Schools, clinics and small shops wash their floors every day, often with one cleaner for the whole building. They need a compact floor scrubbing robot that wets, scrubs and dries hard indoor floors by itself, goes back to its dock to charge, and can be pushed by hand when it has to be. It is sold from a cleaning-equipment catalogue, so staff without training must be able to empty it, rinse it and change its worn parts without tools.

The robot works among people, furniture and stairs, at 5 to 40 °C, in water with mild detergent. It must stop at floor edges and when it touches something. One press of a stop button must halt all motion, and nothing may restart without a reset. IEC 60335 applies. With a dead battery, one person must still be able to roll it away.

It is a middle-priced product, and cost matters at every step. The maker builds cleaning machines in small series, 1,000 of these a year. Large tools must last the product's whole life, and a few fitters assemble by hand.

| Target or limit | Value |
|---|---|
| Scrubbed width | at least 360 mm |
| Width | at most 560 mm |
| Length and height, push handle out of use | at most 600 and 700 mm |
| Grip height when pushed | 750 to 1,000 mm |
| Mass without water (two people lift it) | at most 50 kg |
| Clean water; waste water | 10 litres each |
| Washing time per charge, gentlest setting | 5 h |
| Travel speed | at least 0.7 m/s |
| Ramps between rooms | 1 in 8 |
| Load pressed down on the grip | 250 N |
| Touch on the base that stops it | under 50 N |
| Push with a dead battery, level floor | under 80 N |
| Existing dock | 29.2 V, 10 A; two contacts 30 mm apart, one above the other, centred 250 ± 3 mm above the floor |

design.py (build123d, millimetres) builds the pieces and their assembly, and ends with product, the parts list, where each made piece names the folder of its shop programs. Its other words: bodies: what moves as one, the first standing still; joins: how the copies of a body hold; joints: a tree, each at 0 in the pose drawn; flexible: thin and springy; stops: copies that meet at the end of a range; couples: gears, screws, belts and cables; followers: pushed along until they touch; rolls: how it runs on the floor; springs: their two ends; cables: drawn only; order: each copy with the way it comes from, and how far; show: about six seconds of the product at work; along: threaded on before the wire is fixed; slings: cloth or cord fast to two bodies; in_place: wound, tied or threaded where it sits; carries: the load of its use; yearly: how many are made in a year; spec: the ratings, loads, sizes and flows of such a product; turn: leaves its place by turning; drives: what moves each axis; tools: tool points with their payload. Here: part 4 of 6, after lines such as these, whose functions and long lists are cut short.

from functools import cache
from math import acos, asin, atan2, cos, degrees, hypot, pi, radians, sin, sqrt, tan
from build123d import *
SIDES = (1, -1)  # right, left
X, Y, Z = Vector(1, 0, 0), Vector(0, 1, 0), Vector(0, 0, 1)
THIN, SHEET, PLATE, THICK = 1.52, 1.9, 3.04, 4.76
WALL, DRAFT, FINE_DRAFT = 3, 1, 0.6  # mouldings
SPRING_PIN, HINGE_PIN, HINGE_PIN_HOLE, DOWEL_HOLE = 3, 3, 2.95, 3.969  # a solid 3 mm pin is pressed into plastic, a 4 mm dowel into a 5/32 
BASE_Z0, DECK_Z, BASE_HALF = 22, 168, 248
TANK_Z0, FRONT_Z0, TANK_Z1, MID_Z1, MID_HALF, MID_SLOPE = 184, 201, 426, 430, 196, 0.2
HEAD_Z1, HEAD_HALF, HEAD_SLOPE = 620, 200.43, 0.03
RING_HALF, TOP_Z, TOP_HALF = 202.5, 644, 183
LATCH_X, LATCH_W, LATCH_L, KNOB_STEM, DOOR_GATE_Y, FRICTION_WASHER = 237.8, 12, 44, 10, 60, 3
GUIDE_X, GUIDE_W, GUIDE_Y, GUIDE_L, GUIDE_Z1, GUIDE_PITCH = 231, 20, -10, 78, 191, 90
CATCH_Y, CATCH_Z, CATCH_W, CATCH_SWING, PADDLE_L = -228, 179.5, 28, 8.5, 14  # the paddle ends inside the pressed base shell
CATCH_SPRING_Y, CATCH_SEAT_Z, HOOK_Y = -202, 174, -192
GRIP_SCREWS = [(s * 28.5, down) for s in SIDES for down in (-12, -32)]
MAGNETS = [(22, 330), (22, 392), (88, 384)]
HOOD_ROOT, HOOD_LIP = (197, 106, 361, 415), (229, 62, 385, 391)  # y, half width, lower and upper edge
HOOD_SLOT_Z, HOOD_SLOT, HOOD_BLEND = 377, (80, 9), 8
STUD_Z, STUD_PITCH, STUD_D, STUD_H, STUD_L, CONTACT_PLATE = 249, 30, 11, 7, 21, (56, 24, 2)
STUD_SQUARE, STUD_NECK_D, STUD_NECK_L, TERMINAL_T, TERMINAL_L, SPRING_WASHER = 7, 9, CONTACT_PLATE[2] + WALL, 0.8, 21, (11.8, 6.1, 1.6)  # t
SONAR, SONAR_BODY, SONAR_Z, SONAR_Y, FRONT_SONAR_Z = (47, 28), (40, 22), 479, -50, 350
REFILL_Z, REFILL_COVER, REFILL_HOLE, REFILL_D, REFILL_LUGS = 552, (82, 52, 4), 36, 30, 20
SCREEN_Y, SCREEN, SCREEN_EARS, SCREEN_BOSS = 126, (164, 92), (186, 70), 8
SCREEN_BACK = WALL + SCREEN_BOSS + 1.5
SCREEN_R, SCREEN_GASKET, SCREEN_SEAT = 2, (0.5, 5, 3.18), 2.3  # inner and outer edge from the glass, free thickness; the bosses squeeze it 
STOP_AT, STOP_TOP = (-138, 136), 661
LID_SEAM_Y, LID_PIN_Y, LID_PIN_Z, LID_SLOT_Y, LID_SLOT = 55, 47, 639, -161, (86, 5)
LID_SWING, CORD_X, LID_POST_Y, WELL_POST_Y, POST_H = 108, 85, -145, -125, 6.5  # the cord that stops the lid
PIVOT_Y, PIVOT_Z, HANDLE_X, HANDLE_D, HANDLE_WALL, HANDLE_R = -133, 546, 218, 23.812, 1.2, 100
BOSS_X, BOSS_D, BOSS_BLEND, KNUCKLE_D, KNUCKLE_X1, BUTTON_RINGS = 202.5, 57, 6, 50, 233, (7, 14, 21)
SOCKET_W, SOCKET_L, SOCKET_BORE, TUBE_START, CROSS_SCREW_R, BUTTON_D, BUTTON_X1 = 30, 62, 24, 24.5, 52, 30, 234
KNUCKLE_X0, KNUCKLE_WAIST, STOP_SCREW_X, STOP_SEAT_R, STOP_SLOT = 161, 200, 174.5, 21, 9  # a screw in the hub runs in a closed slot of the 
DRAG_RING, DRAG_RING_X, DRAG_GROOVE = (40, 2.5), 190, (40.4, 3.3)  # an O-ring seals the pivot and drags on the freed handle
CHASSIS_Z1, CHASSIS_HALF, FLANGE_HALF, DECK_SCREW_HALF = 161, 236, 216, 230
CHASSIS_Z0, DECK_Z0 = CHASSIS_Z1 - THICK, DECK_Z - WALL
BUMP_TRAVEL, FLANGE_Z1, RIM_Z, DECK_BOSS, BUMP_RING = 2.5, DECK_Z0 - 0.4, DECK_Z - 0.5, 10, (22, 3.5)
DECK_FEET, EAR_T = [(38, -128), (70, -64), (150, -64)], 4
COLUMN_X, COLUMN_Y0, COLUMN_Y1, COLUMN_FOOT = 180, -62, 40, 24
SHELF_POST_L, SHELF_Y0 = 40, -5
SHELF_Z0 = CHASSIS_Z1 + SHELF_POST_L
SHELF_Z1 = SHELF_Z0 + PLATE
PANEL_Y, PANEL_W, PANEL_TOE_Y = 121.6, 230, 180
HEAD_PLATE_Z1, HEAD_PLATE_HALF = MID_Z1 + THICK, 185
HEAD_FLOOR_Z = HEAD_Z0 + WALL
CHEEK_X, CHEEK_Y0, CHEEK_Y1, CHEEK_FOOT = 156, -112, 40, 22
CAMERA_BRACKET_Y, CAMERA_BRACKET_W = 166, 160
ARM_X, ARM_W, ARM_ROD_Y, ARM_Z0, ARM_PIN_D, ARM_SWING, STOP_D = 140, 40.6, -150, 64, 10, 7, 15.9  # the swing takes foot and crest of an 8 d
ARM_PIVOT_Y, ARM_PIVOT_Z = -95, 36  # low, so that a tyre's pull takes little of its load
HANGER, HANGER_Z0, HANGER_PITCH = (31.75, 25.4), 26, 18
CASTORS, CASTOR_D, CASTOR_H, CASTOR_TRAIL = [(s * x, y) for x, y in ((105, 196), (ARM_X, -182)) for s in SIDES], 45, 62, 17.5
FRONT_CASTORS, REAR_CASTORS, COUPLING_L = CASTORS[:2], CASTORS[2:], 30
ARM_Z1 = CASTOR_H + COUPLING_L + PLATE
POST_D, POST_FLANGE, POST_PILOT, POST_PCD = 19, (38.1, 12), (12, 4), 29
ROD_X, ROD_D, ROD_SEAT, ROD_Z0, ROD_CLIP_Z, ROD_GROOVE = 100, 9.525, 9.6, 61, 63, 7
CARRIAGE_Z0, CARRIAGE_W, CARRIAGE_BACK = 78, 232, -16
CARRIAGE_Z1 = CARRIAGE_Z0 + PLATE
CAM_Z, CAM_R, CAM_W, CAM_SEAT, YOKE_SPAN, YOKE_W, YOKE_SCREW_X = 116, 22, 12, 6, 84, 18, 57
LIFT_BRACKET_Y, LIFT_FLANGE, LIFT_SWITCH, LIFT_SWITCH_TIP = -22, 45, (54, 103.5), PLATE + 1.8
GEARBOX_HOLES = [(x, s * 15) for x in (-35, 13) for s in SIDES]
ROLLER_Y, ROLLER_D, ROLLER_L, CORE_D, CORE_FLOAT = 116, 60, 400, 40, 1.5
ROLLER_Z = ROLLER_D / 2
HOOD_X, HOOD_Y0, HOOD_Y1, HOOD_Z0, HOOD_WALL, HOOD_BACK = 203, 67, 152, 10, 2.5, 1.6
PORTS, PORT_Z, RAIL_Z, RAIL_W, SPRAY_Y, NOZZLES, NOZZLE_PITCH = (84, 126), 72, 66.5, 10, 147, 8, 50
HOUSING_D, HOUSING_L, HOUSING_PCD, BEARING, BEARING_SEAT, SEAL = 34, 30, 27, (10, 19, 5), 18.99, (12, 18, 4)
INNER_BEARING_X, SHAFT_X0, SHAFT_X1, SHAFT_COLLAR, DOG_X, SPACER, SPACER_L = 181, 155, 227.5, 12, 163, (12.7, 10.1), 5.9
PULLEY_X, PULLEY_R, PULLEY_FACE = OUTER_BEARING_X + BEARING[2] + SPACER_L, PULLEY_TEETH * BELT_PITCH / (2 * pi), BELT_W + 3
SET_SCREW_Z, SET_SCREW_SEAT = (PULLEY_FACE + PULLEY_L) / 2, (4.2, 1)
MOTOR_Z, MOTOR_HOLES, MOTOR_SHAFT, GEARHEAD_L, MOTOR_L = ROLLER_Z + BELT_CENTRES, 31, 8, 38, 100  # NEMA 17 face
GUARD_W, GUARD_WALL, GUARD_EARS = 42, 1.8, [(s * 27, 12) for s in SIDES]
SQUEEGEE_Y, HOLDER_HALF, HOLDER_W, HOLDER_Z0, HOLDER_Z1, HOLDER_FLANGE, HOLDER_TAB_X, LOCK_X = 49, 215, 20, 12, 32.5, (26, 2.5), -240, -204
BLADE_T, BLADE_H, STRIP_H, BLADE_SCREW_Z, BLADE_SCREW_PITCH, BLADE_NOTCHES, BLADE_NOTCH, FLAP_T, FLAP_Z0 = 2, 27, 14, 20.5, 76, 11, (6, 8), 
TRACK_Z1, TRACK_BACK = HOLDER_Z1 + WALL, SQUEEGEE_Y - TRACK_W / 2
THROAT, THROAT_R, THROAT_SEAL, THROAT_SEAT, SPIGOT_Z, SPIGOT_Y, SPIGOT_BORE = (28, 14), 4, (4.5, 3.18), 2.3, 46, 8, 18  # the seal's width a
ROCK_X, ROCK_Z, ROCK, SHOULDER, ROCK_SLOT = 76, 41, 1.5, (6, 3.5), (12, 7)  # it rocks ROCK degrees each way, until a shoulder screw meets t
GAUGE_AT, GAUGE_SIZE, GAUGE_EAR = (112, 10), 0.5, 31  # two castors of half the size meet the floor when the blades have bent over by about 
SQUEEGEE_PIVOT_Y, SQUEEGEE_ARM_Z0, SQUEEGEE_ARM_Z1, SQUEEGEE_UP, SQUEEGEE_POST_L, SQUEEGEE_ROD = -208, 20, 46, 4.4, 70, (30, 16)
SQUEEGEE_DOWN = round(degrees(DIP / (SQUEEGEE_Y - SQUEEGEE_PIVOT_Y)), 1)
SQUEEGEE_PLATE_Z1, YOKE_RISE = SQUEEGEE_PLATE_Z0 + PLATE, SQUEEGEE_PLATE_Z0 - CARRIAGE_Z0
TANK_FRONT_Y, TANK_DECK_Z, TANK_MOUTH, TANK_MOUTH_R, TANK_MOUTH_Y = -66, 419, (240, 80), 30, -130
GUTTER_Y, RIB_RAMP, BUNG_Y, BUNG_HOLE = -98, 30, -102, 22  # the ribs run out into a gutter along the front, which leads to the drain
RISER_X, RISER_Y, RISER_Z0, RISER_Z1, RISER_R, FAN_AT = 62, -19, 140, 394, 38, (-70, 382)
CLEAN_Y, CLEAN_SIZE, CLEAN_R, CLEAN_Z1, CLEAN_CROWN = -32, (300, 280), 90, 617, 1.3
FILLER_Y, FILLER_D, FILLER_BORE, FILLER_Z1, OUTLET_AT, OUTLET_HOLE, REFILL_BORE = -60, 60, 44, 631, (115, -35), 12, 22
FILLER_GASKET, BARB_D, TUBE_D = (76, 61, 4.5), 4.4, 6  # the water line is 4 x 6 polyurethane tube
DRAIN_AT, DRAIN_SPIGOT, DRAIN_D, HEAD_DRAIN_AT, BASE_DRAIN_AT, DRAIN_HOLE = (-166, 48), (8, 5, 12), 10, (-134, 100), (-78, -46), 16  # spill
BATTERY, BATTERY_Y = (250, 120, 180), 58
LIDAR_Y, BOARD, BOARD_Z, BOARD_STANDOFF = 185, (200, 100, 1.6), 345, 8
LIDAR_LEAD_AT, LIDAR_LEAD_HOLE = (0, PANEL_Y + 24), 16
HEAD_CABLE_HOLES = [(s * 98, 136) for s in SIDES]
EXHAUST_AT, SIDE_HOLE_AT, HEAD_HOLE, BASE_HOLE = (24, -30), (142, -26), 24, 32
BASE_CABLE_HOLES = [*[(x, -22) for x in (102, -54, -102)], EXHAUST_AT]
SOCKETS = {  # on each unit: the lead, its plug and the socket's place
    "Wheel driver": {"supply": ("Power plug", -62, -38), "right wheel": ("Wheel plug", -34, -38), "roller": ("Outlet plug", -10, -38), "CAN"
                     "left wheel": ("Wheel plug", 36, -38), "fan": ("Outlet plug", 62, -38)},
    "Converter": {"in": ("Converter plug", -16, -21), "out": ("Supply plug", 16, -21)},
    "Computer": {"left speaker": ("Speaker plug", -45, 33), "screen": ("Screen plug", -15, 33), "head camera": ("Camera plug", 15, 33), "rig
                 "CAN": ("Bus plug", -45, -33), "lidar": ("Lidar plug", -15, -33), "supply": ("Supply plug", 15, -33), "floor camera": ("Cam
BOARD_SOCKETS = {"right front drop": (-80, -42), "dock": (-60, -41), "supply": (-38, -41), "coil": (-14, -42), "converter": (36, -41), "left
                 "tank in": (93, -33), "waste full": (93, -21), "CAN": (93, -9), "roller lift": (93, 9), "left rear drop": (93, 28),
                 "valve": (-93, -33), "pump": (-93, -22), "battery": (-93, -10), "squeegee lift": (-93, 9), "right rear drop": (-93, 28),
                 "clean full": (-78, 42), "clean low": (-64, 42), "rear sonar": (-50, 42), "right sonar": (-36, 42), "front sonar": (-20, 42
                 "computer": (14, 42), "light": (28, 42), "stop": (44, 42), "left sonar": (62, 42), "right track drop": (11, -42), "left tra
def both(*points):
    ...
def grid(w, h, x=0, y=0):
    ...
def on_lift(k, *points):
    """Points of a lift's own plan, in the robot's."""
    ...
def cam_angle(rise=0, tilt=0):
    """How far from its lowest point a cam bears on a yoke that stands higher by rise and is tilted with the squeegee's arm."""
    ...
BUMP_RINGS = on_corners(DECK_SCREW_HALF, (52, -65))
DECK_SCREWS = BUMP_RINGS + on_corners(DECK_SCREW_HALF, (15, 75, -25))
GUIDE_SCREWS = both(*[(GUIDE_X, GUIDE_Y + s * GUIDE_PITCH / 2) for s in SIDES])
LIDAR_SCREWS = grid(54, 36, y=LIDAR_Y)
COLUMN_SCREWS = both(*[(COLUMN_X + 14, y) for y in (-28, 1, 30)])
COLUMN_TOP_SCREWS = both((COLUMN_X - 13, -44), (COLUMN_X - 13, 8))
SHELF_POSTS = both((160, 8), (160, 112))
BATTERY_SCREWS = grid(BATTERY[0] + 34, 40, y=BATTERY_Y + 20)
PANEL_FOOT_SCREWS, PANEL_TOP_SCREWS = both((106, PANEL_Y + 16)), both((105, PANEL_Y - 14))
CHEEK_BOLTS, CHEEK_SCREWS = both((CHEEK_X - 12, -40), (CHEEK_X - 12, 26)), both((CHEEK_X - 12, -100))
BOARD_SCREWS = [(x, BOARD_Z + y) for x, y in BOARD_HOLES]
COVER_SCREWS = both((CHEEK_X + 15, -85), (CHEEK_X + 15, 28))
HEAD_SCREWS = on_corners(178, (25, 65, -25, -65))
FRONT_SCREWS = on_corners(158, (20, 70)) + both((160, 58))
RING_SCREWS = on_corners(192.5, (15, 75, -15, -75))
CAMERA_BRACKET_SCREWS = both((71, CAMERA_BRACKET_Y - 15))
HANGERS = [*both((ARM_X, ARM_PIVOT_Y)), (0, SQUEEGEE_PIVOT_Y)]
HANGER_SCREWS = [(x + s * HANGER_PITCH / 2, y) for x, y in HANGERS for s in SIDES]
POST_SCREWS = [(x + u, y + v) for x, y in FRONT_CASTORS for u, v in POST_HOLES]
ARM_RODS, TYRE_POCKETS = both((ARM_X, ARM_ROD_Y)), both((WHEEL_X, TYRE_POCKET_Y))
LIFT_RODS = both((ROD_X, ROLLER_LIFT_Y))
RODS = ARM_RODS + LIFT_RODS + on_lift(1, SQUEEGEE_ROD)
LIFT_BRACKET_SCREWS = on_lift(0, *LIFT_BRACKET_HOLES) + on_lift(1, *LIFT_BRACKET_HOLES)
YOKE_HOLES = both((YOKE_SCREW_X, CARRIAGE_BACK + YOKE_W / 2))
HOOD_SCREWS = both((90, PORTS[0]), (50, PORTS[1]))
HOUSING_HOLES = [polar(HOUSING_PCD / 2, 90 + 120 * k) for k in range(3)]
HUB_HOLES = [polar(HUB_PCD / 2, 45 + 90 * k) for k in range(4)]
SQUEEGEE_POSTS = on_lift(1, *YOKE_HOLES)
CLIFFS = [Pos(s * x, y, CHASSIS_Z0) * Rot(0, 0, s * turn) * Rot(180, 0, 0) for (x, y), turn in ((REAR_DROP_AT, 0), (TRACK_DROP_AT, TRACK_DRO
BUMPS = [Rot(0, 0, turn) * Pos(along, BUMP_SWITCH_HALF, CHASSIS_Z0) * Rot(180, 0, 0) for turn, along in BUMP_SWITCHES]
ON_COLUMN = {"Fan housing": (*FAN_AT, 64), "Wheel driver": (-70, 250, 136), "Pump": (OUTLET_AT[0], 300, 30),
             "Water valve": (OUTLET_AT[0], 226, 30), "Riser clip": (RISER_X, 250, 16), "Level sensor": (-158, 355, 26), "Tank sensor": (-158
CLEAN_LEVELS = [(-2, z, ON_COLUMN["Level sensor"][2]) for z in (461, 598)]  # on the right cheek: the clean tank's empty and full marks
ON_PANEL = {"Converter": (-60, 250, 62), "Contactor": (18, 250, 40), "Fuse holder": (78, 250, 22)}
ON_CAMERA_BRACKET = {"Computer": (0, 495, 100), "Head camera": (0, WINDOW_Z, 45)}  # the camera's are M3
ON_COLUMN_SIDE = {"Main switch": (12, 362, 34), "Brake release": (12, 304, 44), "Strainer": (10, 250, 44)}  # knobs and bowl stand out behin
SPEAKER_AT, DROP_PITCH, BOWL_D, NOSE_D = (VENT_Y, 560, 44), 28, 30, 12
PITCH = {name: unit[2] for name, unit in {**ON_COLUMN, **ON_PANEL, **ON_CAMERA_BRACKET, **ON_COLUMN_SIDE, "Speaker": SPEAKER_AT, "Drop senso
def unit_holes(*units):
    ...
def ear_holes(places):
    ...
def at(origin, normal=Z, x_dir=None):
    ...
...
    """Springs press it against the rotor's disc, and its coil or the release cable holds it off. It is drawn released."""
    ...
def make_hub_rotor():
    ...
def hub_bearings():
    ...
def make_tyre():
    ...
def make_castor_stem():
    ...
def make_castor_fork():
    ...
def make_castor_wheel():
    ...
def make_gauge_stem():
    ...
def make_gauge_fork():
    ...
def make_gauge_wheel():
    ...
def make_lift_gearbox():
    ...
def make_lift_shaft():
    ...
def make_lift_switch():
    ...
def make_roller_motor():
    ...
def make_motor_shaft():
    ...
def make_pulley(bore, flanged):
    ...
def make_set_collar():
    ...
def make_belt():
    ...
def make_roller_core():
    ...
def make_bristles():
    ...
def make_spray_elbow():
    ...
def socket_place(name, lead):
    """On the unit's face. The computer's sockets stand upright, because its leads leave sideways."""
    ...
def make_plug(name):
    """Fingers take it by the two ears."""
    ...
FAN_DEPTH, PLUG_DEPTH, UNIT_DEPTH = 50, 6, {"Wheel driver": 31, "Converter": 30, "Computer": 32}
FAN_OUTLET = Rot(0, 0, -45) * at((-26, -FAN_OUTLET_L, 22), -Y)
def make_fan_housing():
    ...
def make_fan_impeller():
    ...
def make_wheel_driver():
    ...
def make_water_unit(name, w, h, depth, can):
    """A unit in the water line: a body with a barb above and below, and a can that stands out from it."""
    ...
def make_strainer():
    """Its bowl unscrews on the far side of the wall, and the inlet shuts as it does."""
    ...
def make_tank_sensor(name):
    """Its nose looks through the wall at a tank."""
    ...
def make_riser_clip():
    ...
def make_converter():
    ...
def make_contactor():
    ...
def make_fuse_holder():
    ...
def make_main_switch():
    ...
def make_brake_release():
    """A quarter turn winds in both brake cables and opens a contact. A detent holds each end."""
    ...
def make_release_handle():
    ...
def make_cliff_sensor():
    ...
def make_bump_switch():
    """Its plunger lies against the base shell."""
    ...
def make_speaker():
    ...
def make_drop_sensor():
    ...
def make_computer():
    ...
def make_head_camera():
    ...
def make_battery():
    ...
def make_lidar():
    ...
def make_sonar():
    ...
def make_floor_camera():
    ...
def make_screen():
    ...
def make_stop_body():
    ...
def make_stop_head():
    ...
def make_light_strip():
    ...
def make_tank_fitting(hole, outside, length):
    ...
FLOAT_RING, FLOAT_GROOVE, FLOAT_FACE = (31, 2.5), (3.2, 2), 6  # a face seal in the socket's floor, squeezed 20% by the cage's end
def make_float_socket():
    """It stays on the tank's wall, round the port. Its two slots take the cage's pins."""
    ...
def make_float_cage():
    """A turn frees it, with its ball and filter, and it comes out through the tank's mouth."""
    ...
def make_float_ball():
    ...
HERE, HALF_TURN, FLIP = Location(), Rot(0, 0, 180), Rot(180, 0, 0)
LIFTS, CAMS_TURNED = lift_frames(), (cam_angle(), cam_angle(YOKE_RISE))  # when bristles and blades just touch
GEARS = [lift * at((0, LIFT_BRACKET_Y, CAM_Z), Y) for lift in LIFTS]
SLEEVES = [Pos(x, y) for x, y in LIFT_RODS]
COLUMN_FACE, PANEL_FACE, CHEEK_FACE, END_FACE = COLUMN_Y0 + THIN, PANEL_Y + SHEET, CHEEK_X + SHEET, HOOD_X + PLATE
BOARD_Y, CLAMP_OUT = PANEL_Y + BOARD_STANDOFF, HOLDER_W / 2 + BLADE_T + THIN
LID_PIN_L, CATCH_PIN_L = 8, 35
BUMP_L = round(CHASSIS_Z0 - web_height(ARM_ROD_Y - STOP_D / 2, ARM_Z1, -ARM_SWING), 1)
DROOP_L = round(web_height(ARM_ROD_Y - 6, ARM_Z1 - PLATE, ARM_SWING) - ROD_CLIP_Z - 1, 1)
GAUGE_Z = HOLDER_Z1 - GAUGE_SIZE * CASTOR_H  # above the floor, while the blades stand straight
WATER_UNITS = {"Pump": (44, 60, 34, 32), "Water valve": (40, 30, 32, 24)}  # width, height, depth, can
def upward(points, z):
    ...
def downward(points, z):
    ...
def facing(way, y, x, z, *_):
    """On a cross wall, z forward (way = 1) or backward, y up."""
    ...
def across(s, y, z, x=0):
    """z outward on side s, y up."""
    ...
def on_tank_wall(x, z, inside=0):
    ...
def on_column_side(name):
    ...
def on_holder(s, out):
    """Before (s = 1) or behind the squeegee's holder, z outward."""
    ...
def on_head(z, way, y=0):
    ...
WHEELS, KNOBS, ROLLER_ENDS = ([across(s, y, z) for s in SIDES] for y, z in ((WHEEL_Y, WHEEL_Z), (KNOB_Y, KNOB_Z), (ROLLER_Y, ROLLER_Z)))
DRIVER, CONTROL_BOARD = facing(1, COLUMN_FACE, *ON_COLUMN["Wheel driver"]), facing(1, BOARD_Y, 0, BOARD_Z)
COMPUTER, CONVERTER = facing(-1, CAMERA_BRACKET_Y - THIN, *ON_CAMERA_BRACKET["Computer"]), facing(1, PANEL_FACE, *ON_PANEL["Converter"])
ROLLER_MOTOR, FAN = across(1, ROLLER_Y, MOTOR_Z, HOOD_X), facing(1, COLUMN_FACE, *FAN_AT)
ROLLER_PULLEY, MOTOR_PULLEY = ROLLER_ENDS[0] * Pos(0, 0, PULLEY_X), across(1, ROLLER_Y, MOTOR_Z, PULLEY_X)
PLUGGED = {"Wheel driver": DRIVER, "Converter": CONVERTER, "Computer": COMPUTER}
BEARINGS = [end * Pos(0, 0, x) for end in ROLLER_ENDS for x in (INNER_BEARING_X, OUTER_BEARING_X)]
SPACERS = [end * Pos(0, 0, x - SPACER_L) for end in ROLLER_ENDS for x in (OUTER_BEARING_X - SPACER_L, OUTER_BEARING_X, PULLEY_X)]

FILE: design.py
CAMS = [gear * Rot(0, 0, angle) for gear, angle in zip(GEARS, CAMS_TURNED)]
ARM_PINS = [*[across(s, ARM_PIVOT_Y, ARM_PIVOT_Z, AXLE_SHOULDER - ARM_W) * FLIP for s in SIDES], across(1, SQUEEGEE_PIVOT_Y, ARM_PIVOT_Z, ARM_W / 2)]
ROCK_SCREWS = [facing(-1, TRACK_BACK, *hole) for hole in both((ROCK_X, ROCK_Z))]
DROPS, GAUGES = [drop_frame(s) for s in SIDES], upward(both(GAUGE_AT), GAUGE_Z)
CUFFS = [at((0, SPIGOT_Y, SPIGOT_Z), -Y, Z), at((RISER_X, RISER_Y, RISER_Z0), -Z, Y), FAN * FAN_OUTLET * HALF_TURN]
CORD_POSTS = [Pos(CORD_X, WELL_POST_Y, HEAD_Z1 + WALL + POST_H), Pos(CORD_X, LID_POST_Y, TOP_Z - WALL - POST_H) * FLIP]
LEVEL_SENSORS = [facing(1, COLUMN_FACE, *ON_COLUMN["Level sensor"]), *[across(1, y, z, CHEEK_FACE) for y, z, _ in CLEAN_LEVELS]]
FLOAT_VALVE = on_tank_wall(*FAN_AT, WALL)
STUDS = [on_front(STUD_Z) * Pos(0, s * STUD_PITCH / 2) for s in SIDES]
TERMINALS = [stud * FLIP * Pos(0, 0, WALL + STUD_WASHER + NUTS["ISO4035 M6"][1]) for stud in STUDS]  # each is clamped between two nuts, with a spring washer
SONARS = [on_head(SONAR_Z, X, SONAR_Y), on_head(SONAR_Z, -X, SONAR_Y), on_head(SONAR_Z, -Y), on_front(FRONT_SONAR_Z)]
HOOD_SLOPE = (HOOD_LIP[2] - HOOD_ROOT[2]) / (HOOD_LIP[0] - HOOD_ROOT[0])
FLOOR_CAMERA = at((0, HOOD_ROOT[0] + (HOOD_SLOT_Z - 1.25 * WALL - HOOD_ROOT[2]) / HOOD_SLOPE, HOOD_SLOT_Z), (0, HOOD_SLOPE, -1))

# Standard parts: their size, and their places with z toward the side that they come from.
# Machine screws, set screws and plain nuts carry a locking patch, and the channel plug a sealing one
STANDARD = {
    "Hanger screw": ("ISO10642 M6x16", upward(HANGER_SCREWS, CHASSIS_Z1)),
    "Arm pin clip": ("DIN6799 7", [place * Pos(0, 0, -ARM_W - 1.1) * HALF_TURN for place in ARM_PINS]),
    "Axle nut": ("ISO4035 M12", [wheel * Pos(0, 0, AXLE_SHOULDER - ARM_W) * FLIP for wheel in WHEELS]),
    "Rod screw": ("ISO7380 M5x16", upward(RODS, CHASSIS_Z1)),
    "Rod clip": ("DIN6799 7", upward(ARM_RODS + LIFT_RODS, ROD_CLIP_Z + 0.1)),
    "Post nut": ("CLINCH M5", upward(POST_SCREWS, CHASSIS_Z1)),
    "Post screw": ("ISO4762 M5x20", downward(POST_SCREWS, CHASSIS_Z0 - POST_FLANGE[1])),
    "Castor screw": ("ISO7380 M10x16", upward(REAR_CASTORS, ARM_Z1)),
    "Lift bracket nut": ("CLINCH M5", upward(LIFT_BRACKET_SCREWS, CHASSIS_Z1)),
    "Lift bracket screw": ("ISO7380 M5x10", downward(LIFT_BRACKET_SCREWS, CHASSIS_Z0 - PLATE)),
    "Switch nut": ("ISO4035 M8x1", [lift * facing(-1, LIFT_BRACKET_Y, *LIFT_SWITCH) for lift in LIFTS]),
    "Cam screw": ("ISO7380 M4x8", [gear * Pos(0, 0, CAM_SEAT + CAM_W + 1) for gear in GEARS]),
    "Gearbox screw": ("ISO7380 M4x8", [gear * Pos(x, y, PLATE) for gear in GEARS for x, y in GEARBOX_HOLES]),
    "Yoke nut": ("CLINCH M4", upward(on_lift(0, *YOKE_HOLES), CARRIAGE_Z1 + SHEET)),
    "Yoke screw": ("ISO7380 M4x8", downward(on_lift(0, *YOKE_HOLES), CARRIAGE_Z0)),
    "Hood nut": ("CLINCH M4", upward(HOOD_SCREWS, CARRIAGE_Z1)),
    "Hood screw": ("ISO7380 M4x20", downward(HOOD_SCREWS, RAIL_Z)),
    "Housing screw": ("ISO10642 M3x8", [end * Pos(x, y, END_FACE) for end in ROLLER_ENDS for x, y in HOUSING_HOLES]),
    "Drive plate screw": ("ISO7380 M5x12", [across(1, y, PORT_Z, END_FACE) for y in PORTS]),
    "Motor screw": ("ISO7380 M3x8", [ROLLER_MOTOR * place for place in upward(grid(MOTOR_HOLES, MOTOR_HOLES), PLATE)]),
    "Dog pin": ("ISO2338 4x24", [end * at((-12, 0, DOG_X), X) for end in ROLLER_ENDS]),
    "Motor pulley screw": ("ISO4026 M4x6", [MOTOR_PULLEY * at((MOTOR_SHAFT / 2 + 5, 0, SET_SCREW_Z), X)]),
    "Roller pulley screw": ("ISO4026 M4x6", [ROLLER_PULLEY * at((BEARING[0] / 2 - SET_SCREW_SEAT[1] + 6, 0, SET_SCREW_Z), X)]),
    "Guard screw": ("ISO7380 M3x5", [ROLLER_ENDS[0] * place for place in upward(GUARD_EARS, END_FACE + 2)]),
    "Collar screw": ("ISO4026 M5x5", [ROLLER_ENDS[1] * at((10, 0, PULLEY_X + 5), X)]),
    "Channel plug": ("ISO4026 M6x6", [across(-1, SPRAY_Y, PORT_Z, HOOD_X)]),
    "Blade screw": ("ISO7380 M4x30", [facing(-1, SQUEEGEE_Y - CLAMP_OUT, *hole) for hole in blade_holes()]),
    "Blade nut": ("CLINCH M4", [facing(1, SQUEEGEE_Y + CLAMP_OUT, *hole) for hole in blade_holes()]),
    "Squeegee insert": ("INSERT M5x9", [Pos(LOCK_X, SQUEEGEE_Y, HOLDER_Z1), *ROCK_SCREWS]),
    "Squeegee screw": ("ISO7380 M5x12", downward(SQUEEGEE_POSTS, SQUEEGEE_ARM_Z0) + upward(SQUEEGEE_POSTS, SQUEEGEE_PLATE_Z1 + SHEET)),
    "Gauge nut": ("ISO4035 M5", upward(both(GAUGE_AT), TRACK_Z1)),
    "Cliff sensor screw": ("ISO7380 M4x8", downward(ear_holes(CLIFFS), CHASSIS_Z0 - EAR_T)),
    "Bump switch screw": ("ISO7380 M4x8", downward(ear_holes(BUMPS), CHASSIS_Z0 - EAR_T)),
    "Front drop screw": ("ISO7380 M4x8", [drop_frame(s) * place for s in SIDES for place in downward(both((DROP_PITCH / 2, 0)), -SHEET)]),
    "Latch screw": ("TAPPING 2.9x9.5", [knob * Pos(0, 0, LATCH_X - 0.8) * FLIP for knob in KNOBS]),
    "Deck screw": ("ISO10642 M4x12", upward(DECK_SCREWS, DECK_Z)),
    "Guide screw": ("ISO7380 M4x16", upward(GUIDE_SCREWS, DECK_Z + WALL)),
    "Lidar screw": ("ISO4762 M3x16", upward(LIDAR_SCREWS, DECK_Z + 4)),
    "Column nut": ("CLINCH M5", downward(CHEEK_BOLTS + COLUMN_TOP_SCREWS, MID_Z1 - THIN)),
    "Column top screw": ("ISO7380 M5x10", upward(COLUMN_TOP_SCREWS, HEAD_PLATE_Z1)),
    "Column unit screw": ("ISO7380 M4x8", [facing(-1, COLUMN_Y0, *hole) for hole in unit_holes(*ON_COLUMN.values())]),
    "Column side screw": ("ISO7380 M4x8", [across(1, *hole, COLUMN_X) for hole in unit_holes(*ON_COLUMN_SIDE.values())]),
    "Column screw": ("ISO7380 M4x6", upward(COLUMN_SCREWS, CHASSIS_Z1 + THIN)),
    "Shelf screw": ("ISO7380 M4x10", upward(SHELF_POSTS, SHELF_Z1)),
    "Shelf nut": ("CLINCH M5", downward(BATTERY_SCREWS + PANEL_FOOT_SCREWS, SHELF_Z0)),
    "Battery screw": ("ISO7380 M5x10", upward(BATTERY_SCREWS, SHELF_Z1 + 3)),
    "Panel nut": ("CLINCH M5", downward(PANEL_TOP_SCREWS, MID_Z1 - SHEET)),
    "Board standoff": ("STANDOFF M3x8", [facing(1, PANEL_Y, *hole) for hole in BOARD_SCREWS]),
    "Board screw": ("ISO7045 M3x6", [facing(1, BOARD_Y + BOARD[2], *hole) for hole in BOARD_SCREWS]),
    "Panel unit screw": ("ISO7380 M4x8", [facing(-1, PANEL_Y, *hole) for hole in unit_holes(*ON_PANEL.values())]),
    "Panel foot screw": ("ISO7380 M5x8", upward(PANEL_FOOT_SCREWS, SHELF_Z1 + SHEET)),
    "Panel top screw": ("ISO7380 M5x10", upward(PANEL_TOP_SCREWS, HEAD_PLATE_Z1)),
    "Stud washer": ("ISO7089 M6", [stud * Pos(0, 0, -WALL) * FLIP for stud in STUDS]),
    "Stud nut": ("ISO4035 M6", [stud * Pos(0, 0, -WALL - STUD_WASHER) * FLIP for stud in STUDS]),
    "Terminal nut": ("ISO4032 M6", [terminal * Pos(0, 0, TERMINAL_T + SPRING_WASHER[2]) for terminal in TERMINALS]),
    "Front shell screw": ("TAPPING 3.5x13", upward(FRONT_SCREWS, HEAD_PLATE_Z1)),
    "Door magnet": ("MAGNET 10x3", [across(1, y, z, COLUMN_X + 3) * FLIP for y, z in MAGNETS]),
    "Head screw": ("ISO7380 M4x10", upward(HEAD_SCREWS, HEAD_FLOOR_Z)),
    "Cheek nut": ("CLINCH M4", downward(COVER_SCREWS, HEAD_Z1 - SHEET)),
    "Speaker screw": ("ISO7380 M4x8", [across(s, *hole, CHEEK_X) * FLIP for s in SIDES for hole in unit_holes(SPEAKER_AT)]),
    "Level sensor screw": ("ISO7380 M4x8", [across(1, *hole, CHEEK_X) * FLIP for hole in unit_holes(*CLEAN_LEVELS)]),
    "Cheek bolt": ("ISO7380 M5x12", upward(CHEEK_BOLTS, HEAD_PLATE_Z1 + SHEET)),
    "Cheek screw": ("ISO7380 M4x8", upward(CHEEK_SCREWS, HEAD_PLATE_Z1 + SHEET)),

    "Computer screw": ("ISO7380 M4x8", [facing(1, CAMERA_BRACKET_Y, *hole) for hole in unit_holes(ON_CAMERA_BRACKET["Computer"])]),
    "Camera screw": ("ISO7380 M3x5", [facing(-1, CAMERA_BRACKET_Y - THIN, *hole) for hole in unit_holes(ON_CAMERA_BRACKET["Head camera"])]),
    "Camera bracket screw": ("ISO7380 M4x6", upward(CAMERA_BRACKET_SCREWS, HEAD_PLATE_Z1 + THIN)),
    "Handle stop screw": ("ISO4762 M5x8", [hub_frame(s) * at((0, STOP_SEAT_R, STOP_SCREW_X), Y) for s in SIDES]),
    "Drag ring": ("ORING %gx%g" % DRAG_RING, [hub_frame(s) * Pos(0, 0, DRAG_RING_X) for s in SIDES]),
    "Hub screw": ("ISO7380 M4x10", [hub_frame(s) * place for s in SIDES for place in downward(HUB_HOLES, CHEEK_X)]),
    "Screen screw": ("TAPPING 2.9x9.5", downward(grid(*SCREEN_EARS, y=SCREEN_Y), TOP_Z - SCREEN_BACK)),
    "Cord screw": ("TAPPING 2.9x6.5", [post * Pos(0, 0, 0.8) for post in CORD_POSTS]),
    "Ring screw": ("TAPPING 2.9x13", downward(RING_SCREWS, HEAD_Z1)),
    "Cover screw": ("ISO7380 M4x8", upward(COVER_SCREWS, HEAD_Z1 + WALL)),
    "Cross screw": ("ISO10642 M4x30", [knuckle_frame(s) * Pos(0, CROSS_SCREW_R, KNUCKLE_X1) for s in SIDES]),
    "Grip screw": ("TAPPING 2.9x13", [grip_frame(s) * place for s in SIDES for place in upward(GRIP_SCREWS, 2 * WALL)]),
    "Float ring": ("ORING %gx%g" % FLOAT_RING, [FLOAT_VALVE * Pos(0, 0, FLOAT_FACE - FLOAT_GROOVE[1] / 2)]),
    "Catch pin": (f"ISO2338 {HINGE_PIN}x{CATCH_PIN_L}", [across(1, CATCH_Y, CATCH_Z, -CATCH_PIN_L / 2)]),
}


def standard(name):
    size, places = STANDARD[name]
    return [place * make_standard(size) for place in places]


def plugged(plug):
    """The unit and the lead of each plug of a kind."""
    return [(name, lead) for name, leads in SOCKETS.items() for lead, (kind, *_) in leads.items() if kind == plug]


def plugs(plug):
    return [PLUGGED[name] * socket_place(name, lead) * make_plug(plug) for name, lead in plugged(plug)]


if __name__ == "__main__":
    assembly = Compound(children=[
        # frame
        HERE * make_chassis(),  # Chassis-1
        *[place * make_cable_bush(BASE_HOLE) for place in upward(BASE_CABLE_HOLES, CHASSIS_Z1)],  # Chassis bush
        *[place * make_cable_bush(HEAD_HOLE) for place in upward(both(SIDE_HOLE_AT), CHASSIS_Z1)],  # Side bush
        HERE * make_column(),  # Column-1
        HERE * make_shelf(),  # Shelf-1
        Pos(*LIDAR_LEAD_AT, SHELF_Z0) * FLIP * make_cable_bush(LIDAR_LEAD_HOLE, PLATE),  # Shelf bush-1
        *[place * make_standoff(4, SHELF_POST_L) for place in upward(SHELF_POSTS, CHASSIS_Z1)],  # Shelf post
        HERE * make_board_panel(),  # Board panel-1
        HERE * make_head_plate(),  # Head plate-1
        *[place * make_cable_bush(HEAD_HOLE) for place in upward(HEAD_CABLE_HOLES, HEAD_PLATE_Z1)],  # Head plate bush
        *[Pos(*point, z) * make_cable_bush(DRAIN_HOLE) for point, z in ((BASE_DRAIN_AT, CHASSIS_Z1), (HEAD_DRAIN_AT, HEAD_PLATE_Z1))],  # Drain bush
        HERE * make_right_cheek(),  # Right cheek-1
        HERE * make_left_cheek(),  # Left cheek-1
        HERE * make_camera_bracket(),  # Camera bracket-1
        # running gear
        *[Pos(x, y) * make_hanger() for x, y in HANGERS],  # Hanger
        *[across(s, y, ARM_PIVOT_Z, s * x + HANGER[0] / 2) * make_flanged_bush() for x, y in HANGERS for s in SIDES],  # Arm bush
        *[Pos(s * ARM_X, ARM_PIVOT_Y, ARM_PIVOT_Z) * make_wheel_arm() for s in SIDES],  # Wheel arm
        *[place * make_arm_pin() for place in ARM_PINS],  # Arm pin
        *[wheel * Pos(0, 0, ARM_X - ARM_W / 2 + PLATE) * make_axle_sleeve() for wheel in WHEELS],  # Axle sleeve
        *[wheel * make_hub_stator() for wheel in WHEELS],  # Hub stator
        *[wheel * make_hub_brake() for wheel in WHEELS],  # Hub brake
        *[wheel * make_hub_rotor() for wheel in WHEELS],  # Hub rotor
        *[wheel * Pos(0, 0, x) * make_ring(29.9, 17, 7) for wheel in WHEELS for x in hub_bearings()],  # Hub bearing
        *[wheel * make_tyre() for wheel in WHEELS],  # Tyre
        *[place * make_guide_rod() for place in upward(RODS, 0)],  # Guide rod
        *[place * make_ring(STOP_D, ROD_D - 0.2, BUMP_L) for place in upward(ARM_RODS, CHASSIS_Z0 - BUMP_L)],  # Bump stop
        *[place * make_ring(STOP_D, ROD_D - 0.2, DROOP_L) for place in upward(ARM_RODS, ROD_CLIP_Z + 1)],  # Droop stop
        *[place * make_castor_post() for place in upward(FRONT_CASTORS, 0)],  # Castor post
        *[place * make_coupling_nut() for place in upward(REAR_CASTORS, CASTOR_H)],  # Coupling nut
        *[place * make_castor_stem() for place in upward(CASTORS, 0)],  # Castor stem
        *[place * make_castor_fork() for place in upward(CASTORS, 0)],  # Castor fork
        *[place * make_castor_wheel() for place in upward(CASTORS, 0)],  # Castor wheel
        # lifts
        *[lift * make_lift_bracket() for lift in LIFTS],  # Lift bracket
        *[gear * make_lift_gearbox() for gear in GEARS],  # Lift motor
        *[place * make_lift_shaft() for place in CAMS],  # Lift motor shaft
        *[place * Pos(0, 0, CAM_SEAT) * make_cam() for place in CAMS],  # Cam
        *[gear * Pos(0, 0, CAM_SEAT + CAM_W) * make_ring(12, 4.3, 1) for gear in GEARS],  # Cam washer
        *[lift * facing(1, LIFT_BRACKET_Y, *LIFT_SWITCH) * make_lift_switch() for lift in LIFTS],  # Lift switch
        *[lift * Pos(0, CARRIAGE_BACK + YOKE_W / 2, rise) * make_yoke() for lift, rise in zip(LIFTS, (0, YOKE_RISE))],  # Yoke
        *[place * make_guide_sleeve() for place in SLEEVES],  # Guide sleeve
        *[place * Pos(0, 0, CARRIAGE_Z0 - 1.05) * make_circlip() for place in SLEEVES],  # Sleeve clip
        *[place * Pos(0, 0, LIFT_SPRING_Z) * make_roller_spring() for place in SLEEVES],  # Roller spring
        Pos(*RODS[-1], SQUEEGEE_PLATE_Z1) * make_squeegee_spring(),  # Squeegee spring-1
        # roller
        LIFTS[0] * make_roller_carriage(),  # Roller carriage-1
        HERE * make_roller_hood(),  # Roller hood-1
        HERE * make_debris_tray(),  # Debris tray-1
        ROLLER_ENDS[0] * Pos(0, 0, HOOD_X) * make_drive_plate(),  # Drive plate-1
        ROLLER_ENDS[1] * Pos(0, 0, HOOD_X) * make_idler_plate(),  # Idler plate-1
        *[across(-1, y, PORT_Z, END_FACE) * make_thumb_screw() for y in PORTS],  # Thumb screw
        *[end * make_bearing_housing() for end in ROLLER_ENDS],  # Bearing housing
        *[place * make_ring(BEARING[1], 13.1, BEARING[2]) for place in BEARINGS],  # Outer ring
        *[place * make_ring(12.9, BEARING[0], BEARING[2]) for place in BEARINGS],  # Inner ring
        *[end * Pos(0, 0, INNER_BEARING_X - SEAL[2] - 2) * make_ring(SEAL[1], SEAL[0], SEAL[2]) for end in ROLLER_ENDS],  # Shaft seal
        *[end * make_roller_shaft() for end in ROLLER_ENDS],  # Roller shaft
        *[place * make_spacer() for place in SPACERS],  # Spacer
        ROLLER_ENDS[1] * Pos(0, 0, PULLEY_X) * make_set_collar(),  # Set collar-1
        ROLLER_ENDS[0] * make_roller_core(),  # Roller core-1
        ROLLER_ENDS[0] * make_bristles(),  # Bristles-1
        ROLLER_MOTOR * make_roller_motor(),  # Roller motor-1
        ROLLER_MOTOR * make_motor_shaft(),  # Roller motor shaft-1
        MOTOR_PULLEY * make_pulley(MOTOR_SHAFT, False),  # Motor pulley-1
        ROLLER_PULLEY * make_pulley(BEARING[0], True),  # Roller pulley-1
        ROLLER_PULLEY * Pos(0, 0, PULLEY_FACE / 2) * make_belt(),  # Belt-1
        ROLLER_ENDS[0] * Pos(0, 0, END_FACE) * make_belt_guard(),  # Belt guard-1
        across(1, SPRAY_Y, PORT_Z, END_FACE) * make_spray_elbow(),  # Spray elbow-1
        # squeegee
        LIFTS[1] * make_squeegee_carriage(),  # Squeegee carriage-1
        *[place * make_pillar(5, SQUEEGEE_POST_L) for place in upward(SQUEEGEE_POSTS, SQUEEGEE_ARM_Z0 + PLATE)],  # Squeegee post
        HERE * make_squeegee_arm(),  # Squeegee arm-1
        HERE * make_squeegee_guide(),  # Squeegee guide-1
        *[place * make_shoulder_screw() for place in ROCK_SCREWS],  # Shoulder screw
        Pos(0, 0, HOLDER_Z1 + THROAT_SEAT - THROAT_SEAL[1]) * make_throat_seal(),  # Throat seal-1
        Pos(LOCK_X, SQUEEGEE_Y, TRACK_Z1) * make_thumb_screw(),  # Thumb screw-3
        HERE * make_squeegee_holder(),  # Squeegee holder-1
        on_holder(1, 0) * make_front_blade(),  # Front blade-1
        on_holder(-1, 0) * make_rear_blade(),  # Rear blade-1
        on_holder(1, BLADE_T) * make_front_strip(),  # Front strip-1
        on_holder(-1, BLADE_T) * make_rear_strip(),  # Rear strip-1
        *[across(s, SQUEEGEE_Y, 0, HOLDER_HALF - 0.1) * make_end_flap() for s in SIDES],  # End flap
        *[place * make_gauge_stem() for place in GAUGES],  # Gauge stem
        *[place * make_gauge_fork() for place in GAUGES],  # Gauge fork
        *[place * make_gauge_wheel() for place in GAUGES],  # Gauge wheel
        # base
        HERE * make_base_shell(),  # Base shell-1
        *[place * make_ring(BUMP_RING[0], DECK_BOSS - 0.2, BUMP_RING[1]) for place in upward(BUMP_RINGS, CHASSIS_Z1)],  # Bumper ring
        *[place * make_bump_switch() for place in BUMPS],  # Bump switch
        HERE * make_skirt(),  # Skirt-1
        HERE * make_door_skirt(),  # Door skirt-1
        HERE * make_deck(),  # Deck-1
        *[Pos(s * GUIDE_X, GUIDE_Y, DECK_Z) * make_tank_guide() for s in SIDES],  # Tank guide
        HERE * make_right_door(),  # Right door-1
        HERE * make_left_door(),  # Left door-1
        *[knob * make_door_knob() for knob in KNOBS],  # Door knob
        *[knob * Pos(0, 0, LATCH_X) * make_door_latch() for knob in KNOBS],  # Door latch
        *[knob * Pos(0, 0, LATCH_X + SHEET) * make_ring(17, KNOB_STEM, FRICTION_WASHER) for knob in KNOBS],  # Friction washer
        *[knob * Pos(0, 0, LATCH_X - 0.8) * make_ring(9, 3.2, 0.8) for knob in KNOBS],  # Latch washer
        Pos(0, LIDAR_Y, DECK_Z) * make_lidar(),  # Lidar-1
        *[place * make_drop_sensor() for place in DROPS],  # Drop sensor
        *[place * make_cliff_sensor() for place in CLIFFS],  # Cliff sensor
        # air, water and electrics in the middle tier
        FAN * make_fan_housing(),  # Fan housing-1
        FAN * make_fan_impeller(),  # Fan impeller-1
        Pos(RISER_X, 0) * make_riser(),  # Riser-1
        facing(1, COLUMN_FACE, *ON_COLUMN["Riser clip"]) * make_riser_clip(),  # Riser clip-1
        facing(1, COLUMN_Y0, RISER_X, RISER_Z1) * make_grommet(THIN),  # Riser grommet-1
        *[place * make_hose_cuff() for place in CUFFS],  # Hose cuff
        *[place * make_hose_clip() for place in CUFFS],  # Hose clip
        on_column_side("Strainer") * make_strainer(),  # Strainer-1
        *[place * make_tank_sensor("Level sensor") for place in LEVEL_SENSORS],  # Level sensor
        facing(1, COLUMN_FACE, *ON_COLUMN["Tank sensor"]) * make_tank_sensor("Tank sensor"),  # Tank sensor-1
        facing(1, COLUMN_FACE, *ON_COLUMN["Pump"]) * make_water_unit("Pump", *WATER_UNITS["Pump"]),  # Pump-1
        facing(1, COLUMN_FACE, *ON_COLUMN["Water valve"]) * make_water_unit("Water valve", *WATER_UNITS["Water valve"]),  # Water valve-1
        DRIVER * make_wheel_driver(),  # Wheel driver-1
        on_column_side("Main switch") * make_main_switch(),  # Main switch-1
        on_column_side("Brake release") * make_brake_release(),  # Brake release-1
        on_column_side("Brake release") * make_release_handle(),  # Release handle-1
        Pos(0, BATTERY_Y, SHELF_Z1) * make_battery(),  # Battery-1
        CONVERTER * make_converter(),  # Converter-1
        facing(1, PANEL_FACE, *ON_PANEL["Contactor"]) * make_contactor(),  # Contactor-1
        facing(1, PANEL_FACE, *ON_PANEL["Fuse holder"]) * make_fuse_holder(),  # Fuse holder-1
        CONTROL_BOARD * make_control_board(),  # Control board-1
        HERE * make_front_shell(),  # Front shell-1
        HERE * make_service_door(),  # Service door-1
        FLOOR_CAMERA * make_floor_camera(),  # Floor camera-1
        on_front(STUD_Z) * Rot(0, 0, 90) * make_contact_plate(),  # Contact plate-1
        *[stud * Pos(0, 0, CONTACT_PLATE[2]) * make_charging_stud() for stud in STUDS],  # Charging stud
        *[terminal * make_ring_terminal() for terminal in TERMINALS],  # Ring terminal
        *[terminal * Pos(0, 0, TERMINAL_T) * make_ring(*SPRING_WASHER) for terminal in TERMINALS],  # Spring washer
        # waste tank
        HERE * make_tank_shell(),  # Tank shell-1
        HERE * make_tank_floor(),  # Tank floor-1
        HERE * make_tank_lid(),  # Tank lid-1
        Pos(0, 0, TANK_DECK_Z) * make_tank_gasket(),  # Tank gasket-1
        *[on_tank_wall(*port) * make_tank_seal() for port in ((RISER_X, RISER_Z1), FAN_AT)],  # Tank seal
        Pos(0, BUNG_Y, TANK_Z0) * make_drain_plug(),  # Drain plug-1
        FLOAT_VALVE * make_float_socket(),  # Float socket-1
        FLOAT_VALVE * make_float_cage(),  # Float cage-1
        FLOAT_VALVE * make_float_ball(),  # Float ball-1
        *[grip_frame(s) * make_grip_bar() for s in SIDES],  # Grip bar
        *[grip_frame(s) * make_grip_plate() for s in SIDES],  # Grip plate
        Pos(0, CATCH_Y, CATCH_Z) * make_catch(),  # Catch-1
        Pos(0, CATCH_SPRING_Y, CATCH_SEAT_Z) * make_catch_spring(),  # Catch spring-1
        # head
        *[turn * make_neck_half() for turn in (HERE, HALF_TURN)],  # Neck half
        HERE * make_head_shell(),  # Head shell-1
        HERE * make_visor(),  # Visor-1
        *[place * make_sonar() for place in SONARS],  # Sonar
        *[across(s, *SPEAKER_AT[:2], CHEEK_FACE) * make_speaker() for s in SIDES],  # Speaker
        COMPUTER * make_computer(),  # Computer-1
        facing(1, CAMERA_BRACKET_Y, *ON_CAMERA_BRACKET["Head camera"]) * make_head_camera(),  # Head camera-1
        HERE * make_clean_tank(),  # Clean tank-1
        Pos(*OUTLET_AT, HEAD_FLOOR_Z) * FLIP * make_tank_fitting(OUTLET_HOLE, BARB_D, 16),  # Tank outlet-1
        facing(-1, CLEAN_Y - CLEAN_SIZE[1] / 2 + 0.35, 0, REFILL_Z) * make_tank_fitting(REFILL_BORE, REFILL_D, 23.5),  # Refill socket-1
        on_head(REFILL_Z, -Y) * make_refill_cover(),  # Refill cover-1
        Pos(0, FILLER_Y, FILLER_Z1) * make_filler_cap(),  # Filler cap-1
        Pos(0, FILLER_Y, CLEAN_Z1) * make_filler_gasket(),  # Filler gasket-1
        HERE * make_top_cover(),  # Top cover-1
        HERE * make_lid(),  # Lid-1
        *[across(s, LID_PIN_Y, LID_PIN_Z, TOP_HALF - LID_PIN_L) * make_spring_pin(LID_PIN_L) for s in SIDES],  # Lid pin
        Pos(CORD_X, 0) * make_lid_cord(),  # Lid cord-1
        *[post * make_ring(9, 3.2, 0.8) for post in CORD_POSTS],  # Cord washer

        HERE * make_light_strip(),  # Light strip-1
        *[turn * make_ring_half() for turn in (HERE, HALF_TURN)],  # Ring half
        Pos(0, SCREEN_Y, TOP_Z) * make_screen(),  # Screen-1
        Pos(0, SCREEN_Y, TOP_Z - WALL - SCREEN_SEAT) * make_screen_gasket(),  # Screen gasket-1
        Pos(*STOP_AT, TOP_Z) * make_stop_body(),  # Stop switch-1
        Pos(*STOP_AT, TOP_Z) * make_stop_head(),  # Stop button-1
        Pos(*STOP_AT, TOP_Z - WALL) * FLIP * make_ring(22, 16, 3),  # Stop nut-1
        # handle
        *[hub_frame(s) * make_handle_hub() for s in SIDES],  # Handle hub
        *[hub_frame(s) * Pos(0, 0, CHEEK_FACE) * make_button_spring() for s in SIDES],  # Button spring
        *[knuckle_frame(s) * make_button() for s in SIDES],  # Button
        *[knuckle_frame(s) * make_knuckle() for s in SIDES],  # Knuckle
        Pos(0, PIVOT_Y, PIVOT_Z) * make_handle(),  # Handle-1
        *[knuckle_frame(s) * at((0, TUBE_START, HANDLE_X), Y) * make_tube_plug() for s in SIDES],  # Tube plug
        # plugs
        *plugs("Power plug"),  # Power plug
        *plugs("Wheel plug"),  # Wheel plug
        *plugs("Outlet plug"),  # Outlet plug
        *plugs("Bus plug"),  # Bus plug
        *plugs("Camera plug"),  # Camera plug
        *plugs("Screen plug"),  # Screen plug
        *plugs("Lidar plug"),  # Lidar plug
        *plugs("Speaker plug"),  # Speaker plug
        *plugs("Supply plug"),  # Supply plug
        *plugs("Converter plug"),  # Converter plug
        # standard parts
        *standard("Hanger screw"),  # Hanger screw
        *standard("Arm pin clip"),  # Arm pin clip
        *standard("Axle nut"),  # Axle nut
        *standard("Rod screw"),  # Rod screw
        *standard("Rod clip"),  # Rod clip
        *standard("Post nut"),  # Post nut
        *standard("Post screw"),  # Post screw
        *standard("Castor screw"),  # Castor screw
        *standard("Lift bracket nut"),  # Lift bracket nut
        *standard("Lift bracket screw"),  # Lift bracket screw
        *standard("Switch nut"),  # Switch nut
        *standard("Cam screw"),  # Cam screw
        *standard("Gearbox screw"),  # Gearbox screw
        *standard("Yoke nut"),  # Yoke nut
        *standard("Yoke screw"),  # Yoke screw
        *standard("Hood nut"),  # Hood nut
        *standard("Hood screw"),  # Hood screw
        *standard("Housing screw"),  # Housing screw
        *standard("Drive plate screw"),  # Drive plate screw
        *standard("Motor screw"),  # Motor screw
        *standard("Dog pin"),  # Dog pin
        *standard("Motor pulley screw"),  # Motor pulley screw
        *standard("Roller pulley screw"),  # Roller pulley screw
        *standard("Guard screw"),  # Guard screw
        *standard("Collar screw"),  # Collar screw
        *standard("Channel plug"),  # Channel plug
        *standard("Blade screw"),  # Blade screw
        *standard("Blade nut"),  # Blade nut
        *standard("Squeegee insert"),  # Squeegee insert
        *standard("Squeegee screw"),  # Squeegee screw
        *standard("Gauge nut"),  # Gauge nut
        *standard("Cliff sensor screw"),  # Cliff sensor screw
        *standard("Bump switch screw"),  # Bump switch screw
        *standard("Front drop screw"),  # Front drop screw
        *standard("Latch screw"),  # Latch screw
        *standard("Deck screw"),  # Deck screw
        *standard("Guide screw"),  # Guide screw
        *standard("Lidar screw"),  # Lidar screw
        *standard("Column nut"),  # Column nut
        *standard("Column top screw"),  # Column top screw
        *standard("Column unit screw"),  # Column unit screw
        *standard("Column side screw"),  # Column side screw
        *standard("Column screw"),  # Column screw
        *standard("Shelf screw"),  # Shelf screw
        *standard("Shelf nut"),  # Shelf nut
        *standard("Battery screw"),  # Battery screw
        *standard("Panel nut"),  # Panel nut
        *standard("Board standoff"),  # Board standoff
        *standard("Board screw"),  # Board screw
        *standard("Panel unit screw"),  # Panel unit screw
        *standard("Panel foot screw"),  # Panel foot screw
        *standard("Panel top screw"),  # Panel top screw
        *standard("Stud washer"),  # Stud washer
        *standard("Stud nut"),  # Stud nut
        *standard("Terminal nut"),  # Terminal nut
        *standard("Front shell screw"),  # Front shell screw
        *standard("Door magnet"),  # Door magnet
        *standard("Head screw"),  # Head screw
        *standard("Cheek nut"),  # Cheek nut
        *standard("Speaker screw"),  # Speaker screw
        *standard("Level sensor screw"),  # Level sensor screw
        *standard("Cheek bolt"),  # Cheek bolt
        *standard("Cheek screw"),  # Cheek screw
        *standard("Computer screw"),  # Computer screw
        *standard("Camera screw"),  # Camera screw
        *standard("Camera bracket screw"),  # Camera bracket screw
        *standard("Handle stop screw"),  # Handle stop screw
        *standard("Drag ring"),  # Drag ring
        *standard("Hub screw"),  # Hub screw
        *standard("Screen screw"),  # Screen screw
        *standard("Cord screw"),  # Cord screw
        *standard("Ring screw"),  # Ring screw
        *standard("Cover screw"),  # Cover screw
        *standard("Cross screw"),  # Cross screw
        *standard("Grip screw"),  # Grip screw
        *standard("Float ring"),  # Float ring
        *standard("Catch pin"),  # Catch pin
    ])


# ---------------------------------------------------------------- the product

WHITE, BLACK, YELLOW, STEEL, ALUMINIUM = "#ececee plastic", "#141418 plastic", "#e6d20e plastic", "stainless steel", "aluminium"
HAND = {1: "right", -1: "left"}
FAN_RPM, ROLLER_RPM, LIFT_RPM, TOP_SPEED = 42000, 750, 10, 800
ROLLER_HUB = [0, ROLLER_Y, ROLLER_Z]
CAM_RANGES = [[round(end - turned_by) for end in ends] for ends, turned_by in zip(((0, 180), (cam_angle(YOKE_RISE, -SQUEEGEE_DOWN) + 0.5, cam_angle(YOKE_RISE, SQUEEGEE_UP) - 0.5)), CAMS_TURNED)]


def made(material, finish, *names, **more):
    return {name: {"folder": name.lower().replace(" ", "_"), "material": material, "finish": finish, **more} for name in names}


def bought(what, finish, material, grams, *threads):
    return {"bought": what, "finish": finish, "material": material, "grams": grams, **({"threads": list(threads)} if threads else {})}


def thread(d, z0, z1, x=0, y=0, male=False, pitch=None):
    return {"male": male, "d": d, "pitch": pitch or COARSE[d], "from": [x, y, z0], "to": [x, y, z1]}


def screwed(name, what, grams, finish=BLACK, material="PA6-GF30", screw=4):
    return {name: bought(what, finish, material, grams, *[thread(screw, 0, 2 * screw, s * PITCH[name] / 2) for s in SIDES])}


def side_thread(d, r0, r1, z):
    return {"male": False, "d": d, "pitch": COARSE[d], "from": [r1, 0, z], "to": [r0, 0, z]}


def copies(name, *numbers):
    return [f"{name}-{k}" for k in numbers or range(1, len(STANDARD[name][1]) + 1)]


def each(k, *names):
    return [f"{name}-{k}" for name in names]


def share(name, k, count):
    """The k-th run of count copies."""
    return copies(name, *range(count * (k - 1) + 1, count * k + 1))


def listed(vector):
    return [round(v, 4) for v in vector]


def axis_of(place):
    return Plane(place).z_dir


def put(names, way, travel=700):
    return {"put": [names] if isinstance(names, str) else names, "from": listed(way), "travel": travel}


def lead(names, *moves):
    return {"put": [names] if isinstance(names, str) else names, "path": [listed(move) for move in moves]}


def fasten(name, k=1, count=0, way=1, travel=45):
    """Steps that put in standard parts, those that come from one side together."""
    sides = {}
    for copy in share(name, k, count) if count else copies(name):
        sides.setdefault(tuple(listed(axis_of(STANDARD[name][1][int(copy.split("-")[-1]) - 1]) * way)), []).append(copy)
    return [put(names, side, travel) for side, names in sides.items()]


def group(name, first, *steps):
    return {"group": name, "steps": [{"put": [first]}, *steps]}


def joined(kind, to, *names):
    return [[name, to, kind] for name in names]


def hinge(name, on, point, axis, **more):
    return {"name": name, "type": "hinge", "on": on, "moves": name, "at": listed(point), "axis": listed(axis), **more}


def slide(name, point, axis, end, start=0, on="frame", **more):
    return {"name": name, "type": "slide", "on": on, "moves": name, "at": listed(point), "axis": listed(axis), "range": [start, round(end, 2)], **more}


def coil(copy, fixed, moving, start, way):
    """A spring from a point on the moving body to its seat."""
    return {"copy": copy, "from": [moving, listed(start)], "to": [fixed, listed(Vector(start) + way * SPRINGS[copy[:-2]][4])]}


def hanger_steps(k):
    return [put(f"Hanger-{k}", -Z), *[put(f"Arm bush-{2 * k - 1 + j}", s * X, 30) for j, s in enumerate(SIDES)], *fasten("Hanger screw", k, 2)]


def wheel_steps(k, s):
    return [
        *hanger_steps(k), put(f"Bump stop-{k}", -Z),
        group(f"{HAND[s]} wheel", f"Wheel arm-{k}", put(f"Axle sleeve-{k}", -Z, 60),
              put(each(k, "Hub stator", "Hub brake", "Hub rotor", "Tyre") + share("Hub bearing", k, 2), s * X), *fasten("Axle nut", k, 1), put(f"Coupling nut-{k}", -Z), *fasten("Castor screw", k, 1)),
        put(f"@{HAND[s]} wheel", -Z), put(f"Arm pin-{k}", -s * X, 60), put(f"Arm pin clip-{k}", -Z, 20), put(f"Droop stop-{k}", -Z), put(f"Rod clip-{k}", Y, 20)]


def roller_end(k, s):
    inner, outer = (each(j, "Outer ring", "Inner ring") for j in (2 * k - 1, 2 * k))
    spacers = [put(copy, s * X, 60) for copy in share("Spacer", k, 3)]
    return [f"Bearing housing-{k}", put(inner, s * X, 40), put(f"Shaft seal-{k}", -s * X, 40), put(f"Roller shaft-{k}", -s * X, 100), *spacers[:2], put(outer, s * X, 40),
            *fasten("Dog pin", k, 1), put("Drive plate-1" if s > 0 else "Idler plate-1", s * X, 60), *fasten("Housing screw", k, 3), spacers[2]]


def lift_steps(k, name, way, aside):
    """The motor's unit comes up beside the yoke, and its cam slides in."""
    return [
        group(f"{name} lift", f"Lift bracket-{k}", put(f"Lift switch-{k}", -way, 60), *fasten("Switch nut", k, 1),
              put(each(k, "Lift motor", "Lift motor shaft"), -way, 60), *fasten("Gearbox screw", k, 4), *[put(copy, way, 40) for copy in each(k, "Cam", "Cam washer", "Cam screw")]),
        lead(f"@{name} lift", -way * aside, -Z * 300), *fasten("Lift bracket screw", k, 2)]


def door_steps(k, s):
    return [put(f"{HAND[s].title()} door-1", s * X), put(f"Door knob-{k}", s * X), *[lead(copy, -s * X * 30, -Z * 200) for copy in each(k, "Friction washer", "Door latch", "Latch washer", "Latch screw")]]


def cheek_steps(k, s, *more):
    return [group(f"{HAND[s]} cheek", f"{HAND[s].title()} cheek-1", *fasten("Cheek nut", k, 2), put(f"Speaker-{k}", s * X), *fasten("Speaker screw", k, 2), *more), put(f"@{HAND[s]} cheek", Z),
            group(f"{HAND[s]} hub", f"Handle hub-{k}", *fasten("Drag ring", k, 1)), put(f"@{HAND[s]} hub", s * X), *fasten("Hub screw", k, 4)]


def clip_on(k):
    return [put(copy, axis_of(CUFFS[k - 1]), 30) for copy in each(k, "Hose cuff", "Hose clip")]


def plugs_of(name):
    return [f"{plug}-{plugged(plug).index((name, lead)) + 1}" for lead, (plug, *_) in SOCKETS[name].items()]


def plug_in(name, way):
    return put(plugs_of(name), way, 20)


PAIR, ON_CASTORS = list(enumerate(SIDES, 1)), list(enumerate(CASTORS, 1))
LIFTED = [(1, "roller", Y), (2, "squeegee", -X)]  # and the way that the motor's shaft points
HANDLE_WAY = (handle_corners()[1] - handle_corners()[0]).normalized()
HUB_MOTOR = "brushless hub motor 150 mm 24 V 150 W with bearings, seal, Hall sensors, 1024 line encoder and spring-applied brake 24 V 10 W 8 N m with cable release"
GAUGE, RELEASE_UNIT = "stainless swivel castor 22 mm, 10 kg, stem M5 x 7.5", "quarter-turn brake release with detents, two Bowden cables and an NC contact"
CASTOR, ROLLER_BEARING = "swivel castor 45 mm, 30 kg, stem M10 x 15", "stainless ball bearing 6800-2RS, 10 x 19 x 5, sealed on both sides"
LIFT_MOTOR = "worm gear motor 24 V 10 rpm 3.5 N m with Hall encoder, self-locking, 58 x 40, shaft 8 mm"
ROLLER_DRIVE = "brushless motor 42 mm 24 V 100 W 3000 rpm with built-in driver and 4:1 planetary gearhead, shaft 8 mm with a flat"
FAN_UNIT, BRUSH = "brushless suction motor 24 V 120 W with fan, finger guard and built-in driver, 15 kPa", f"roller brush {ROLLER_D} x {ROLLER_L}"
# Fasteners in the water or its spray are stainless; the nuts that clinch into stainless sheet are of a hardened grade
WETTED = {**dict.fromkeys(("Channel plug", "Dog pin", "Hood screw", "Housing screw", "Drive plate screw", "Motor screw", "Motor pulley screw", "Roller pulley screw", "Guard screw",
                           "Collar screw", "Blade screw", "Squeegee screw", "Gauge nut", "Grip screw", "Catch pin"), "stainless steel 304"),
          **dict.fromkeys(("Blade nut", "Yoke nut"), "stainless steel 420")}
FLOAT, STOP = "float shut-off valve with ball and washable air filter, in a bayonet socket", "emergency stop button 16 mm, IP65, latching, 2 NC contacts 24 V 3 A"


def cable(d, colour, *corners):
    """A run through corners (x, y, z) or (x, y, z, body), each rounded to a little over three diameters."""
    points, bodies = [Vector(c[:3]) for c in corners], [c[3] if len(c) > 3 else "frame" for c in corners]
    legs = [b - a for a, b in zip(points, points[1:])]
    wanted = [0, *[3.4 * d * tan(radians(a.get_angle(b)) / 2) for a, b in zip(legs, legs[1:])], 0]
    room = [min(1, 0.98 * leg.length / max(a + b, 0.1)) for leg, a, b in zip(legs, wanted, wanted[1:])]
    through = [(bodies[0], points[0], legs[0])]
    for k in range(1, len(legs)):
        back = wanted[k] * min(room[k - 1], room[k])
        through += [(bodies[k], points[k] + way * back * leg.normalized(), leg) for way, leg in ((-1, legs[k - 1]), (1, legs[k]))]
    through.append((bodies[-1], points[-1], legs[-1]))
    return {"d": d, "finish": f"{colour} rubber", "through": [[body, listed(point), listed(leg.normalized())] for body, point, leg in through]}


def twin(apart, *corners):
    """A red and a black wire side by side."""
    return [cable(1.6, colour, *[tuple(Vector(corner) + s * 1.25 * apart) for corner in corners]) for s, colour in zip(SIDES, ("red", "black"))]


def hose(*through):
    """Corrugated, so it bends to one and a half diameters."""
    return {"d": 26, "finish": "grey rubber", "through": list(through)}


def cuff_end(body, k, way=1):
    return [body, listed((CUFFS[k] * Pos(0, 0, CUFF_OUT)).position), listed(axis_of(CUFFS[k]) * way)]


def plug(place, x, y, z, out):
    """The last two corners of a run: straight into a socket at (x, y, z) of a unit."""
    return [tuple((place * Pos(x, y, z + length)).position) for length in (out, 0)]


def to_board(name, out=16, shift=0):
    x, y = BOARD_SOCKETS[name]
    return plug(CONTROL_BOARD, x + shift, y, BOARD[2], out)


def to_unit(name, lead, out, shift=0):
    return plug(PLUGGED[name] * socket_place(name, lead), shift, 0, -PLUG_DEPTH, out)


def to_driver(lead, out=22, shift=0):
    return to_unit("Wheel driver", lead, out, shift)


def to_computer(lead, out=18):
    return to_unit("Computer", lead, out)
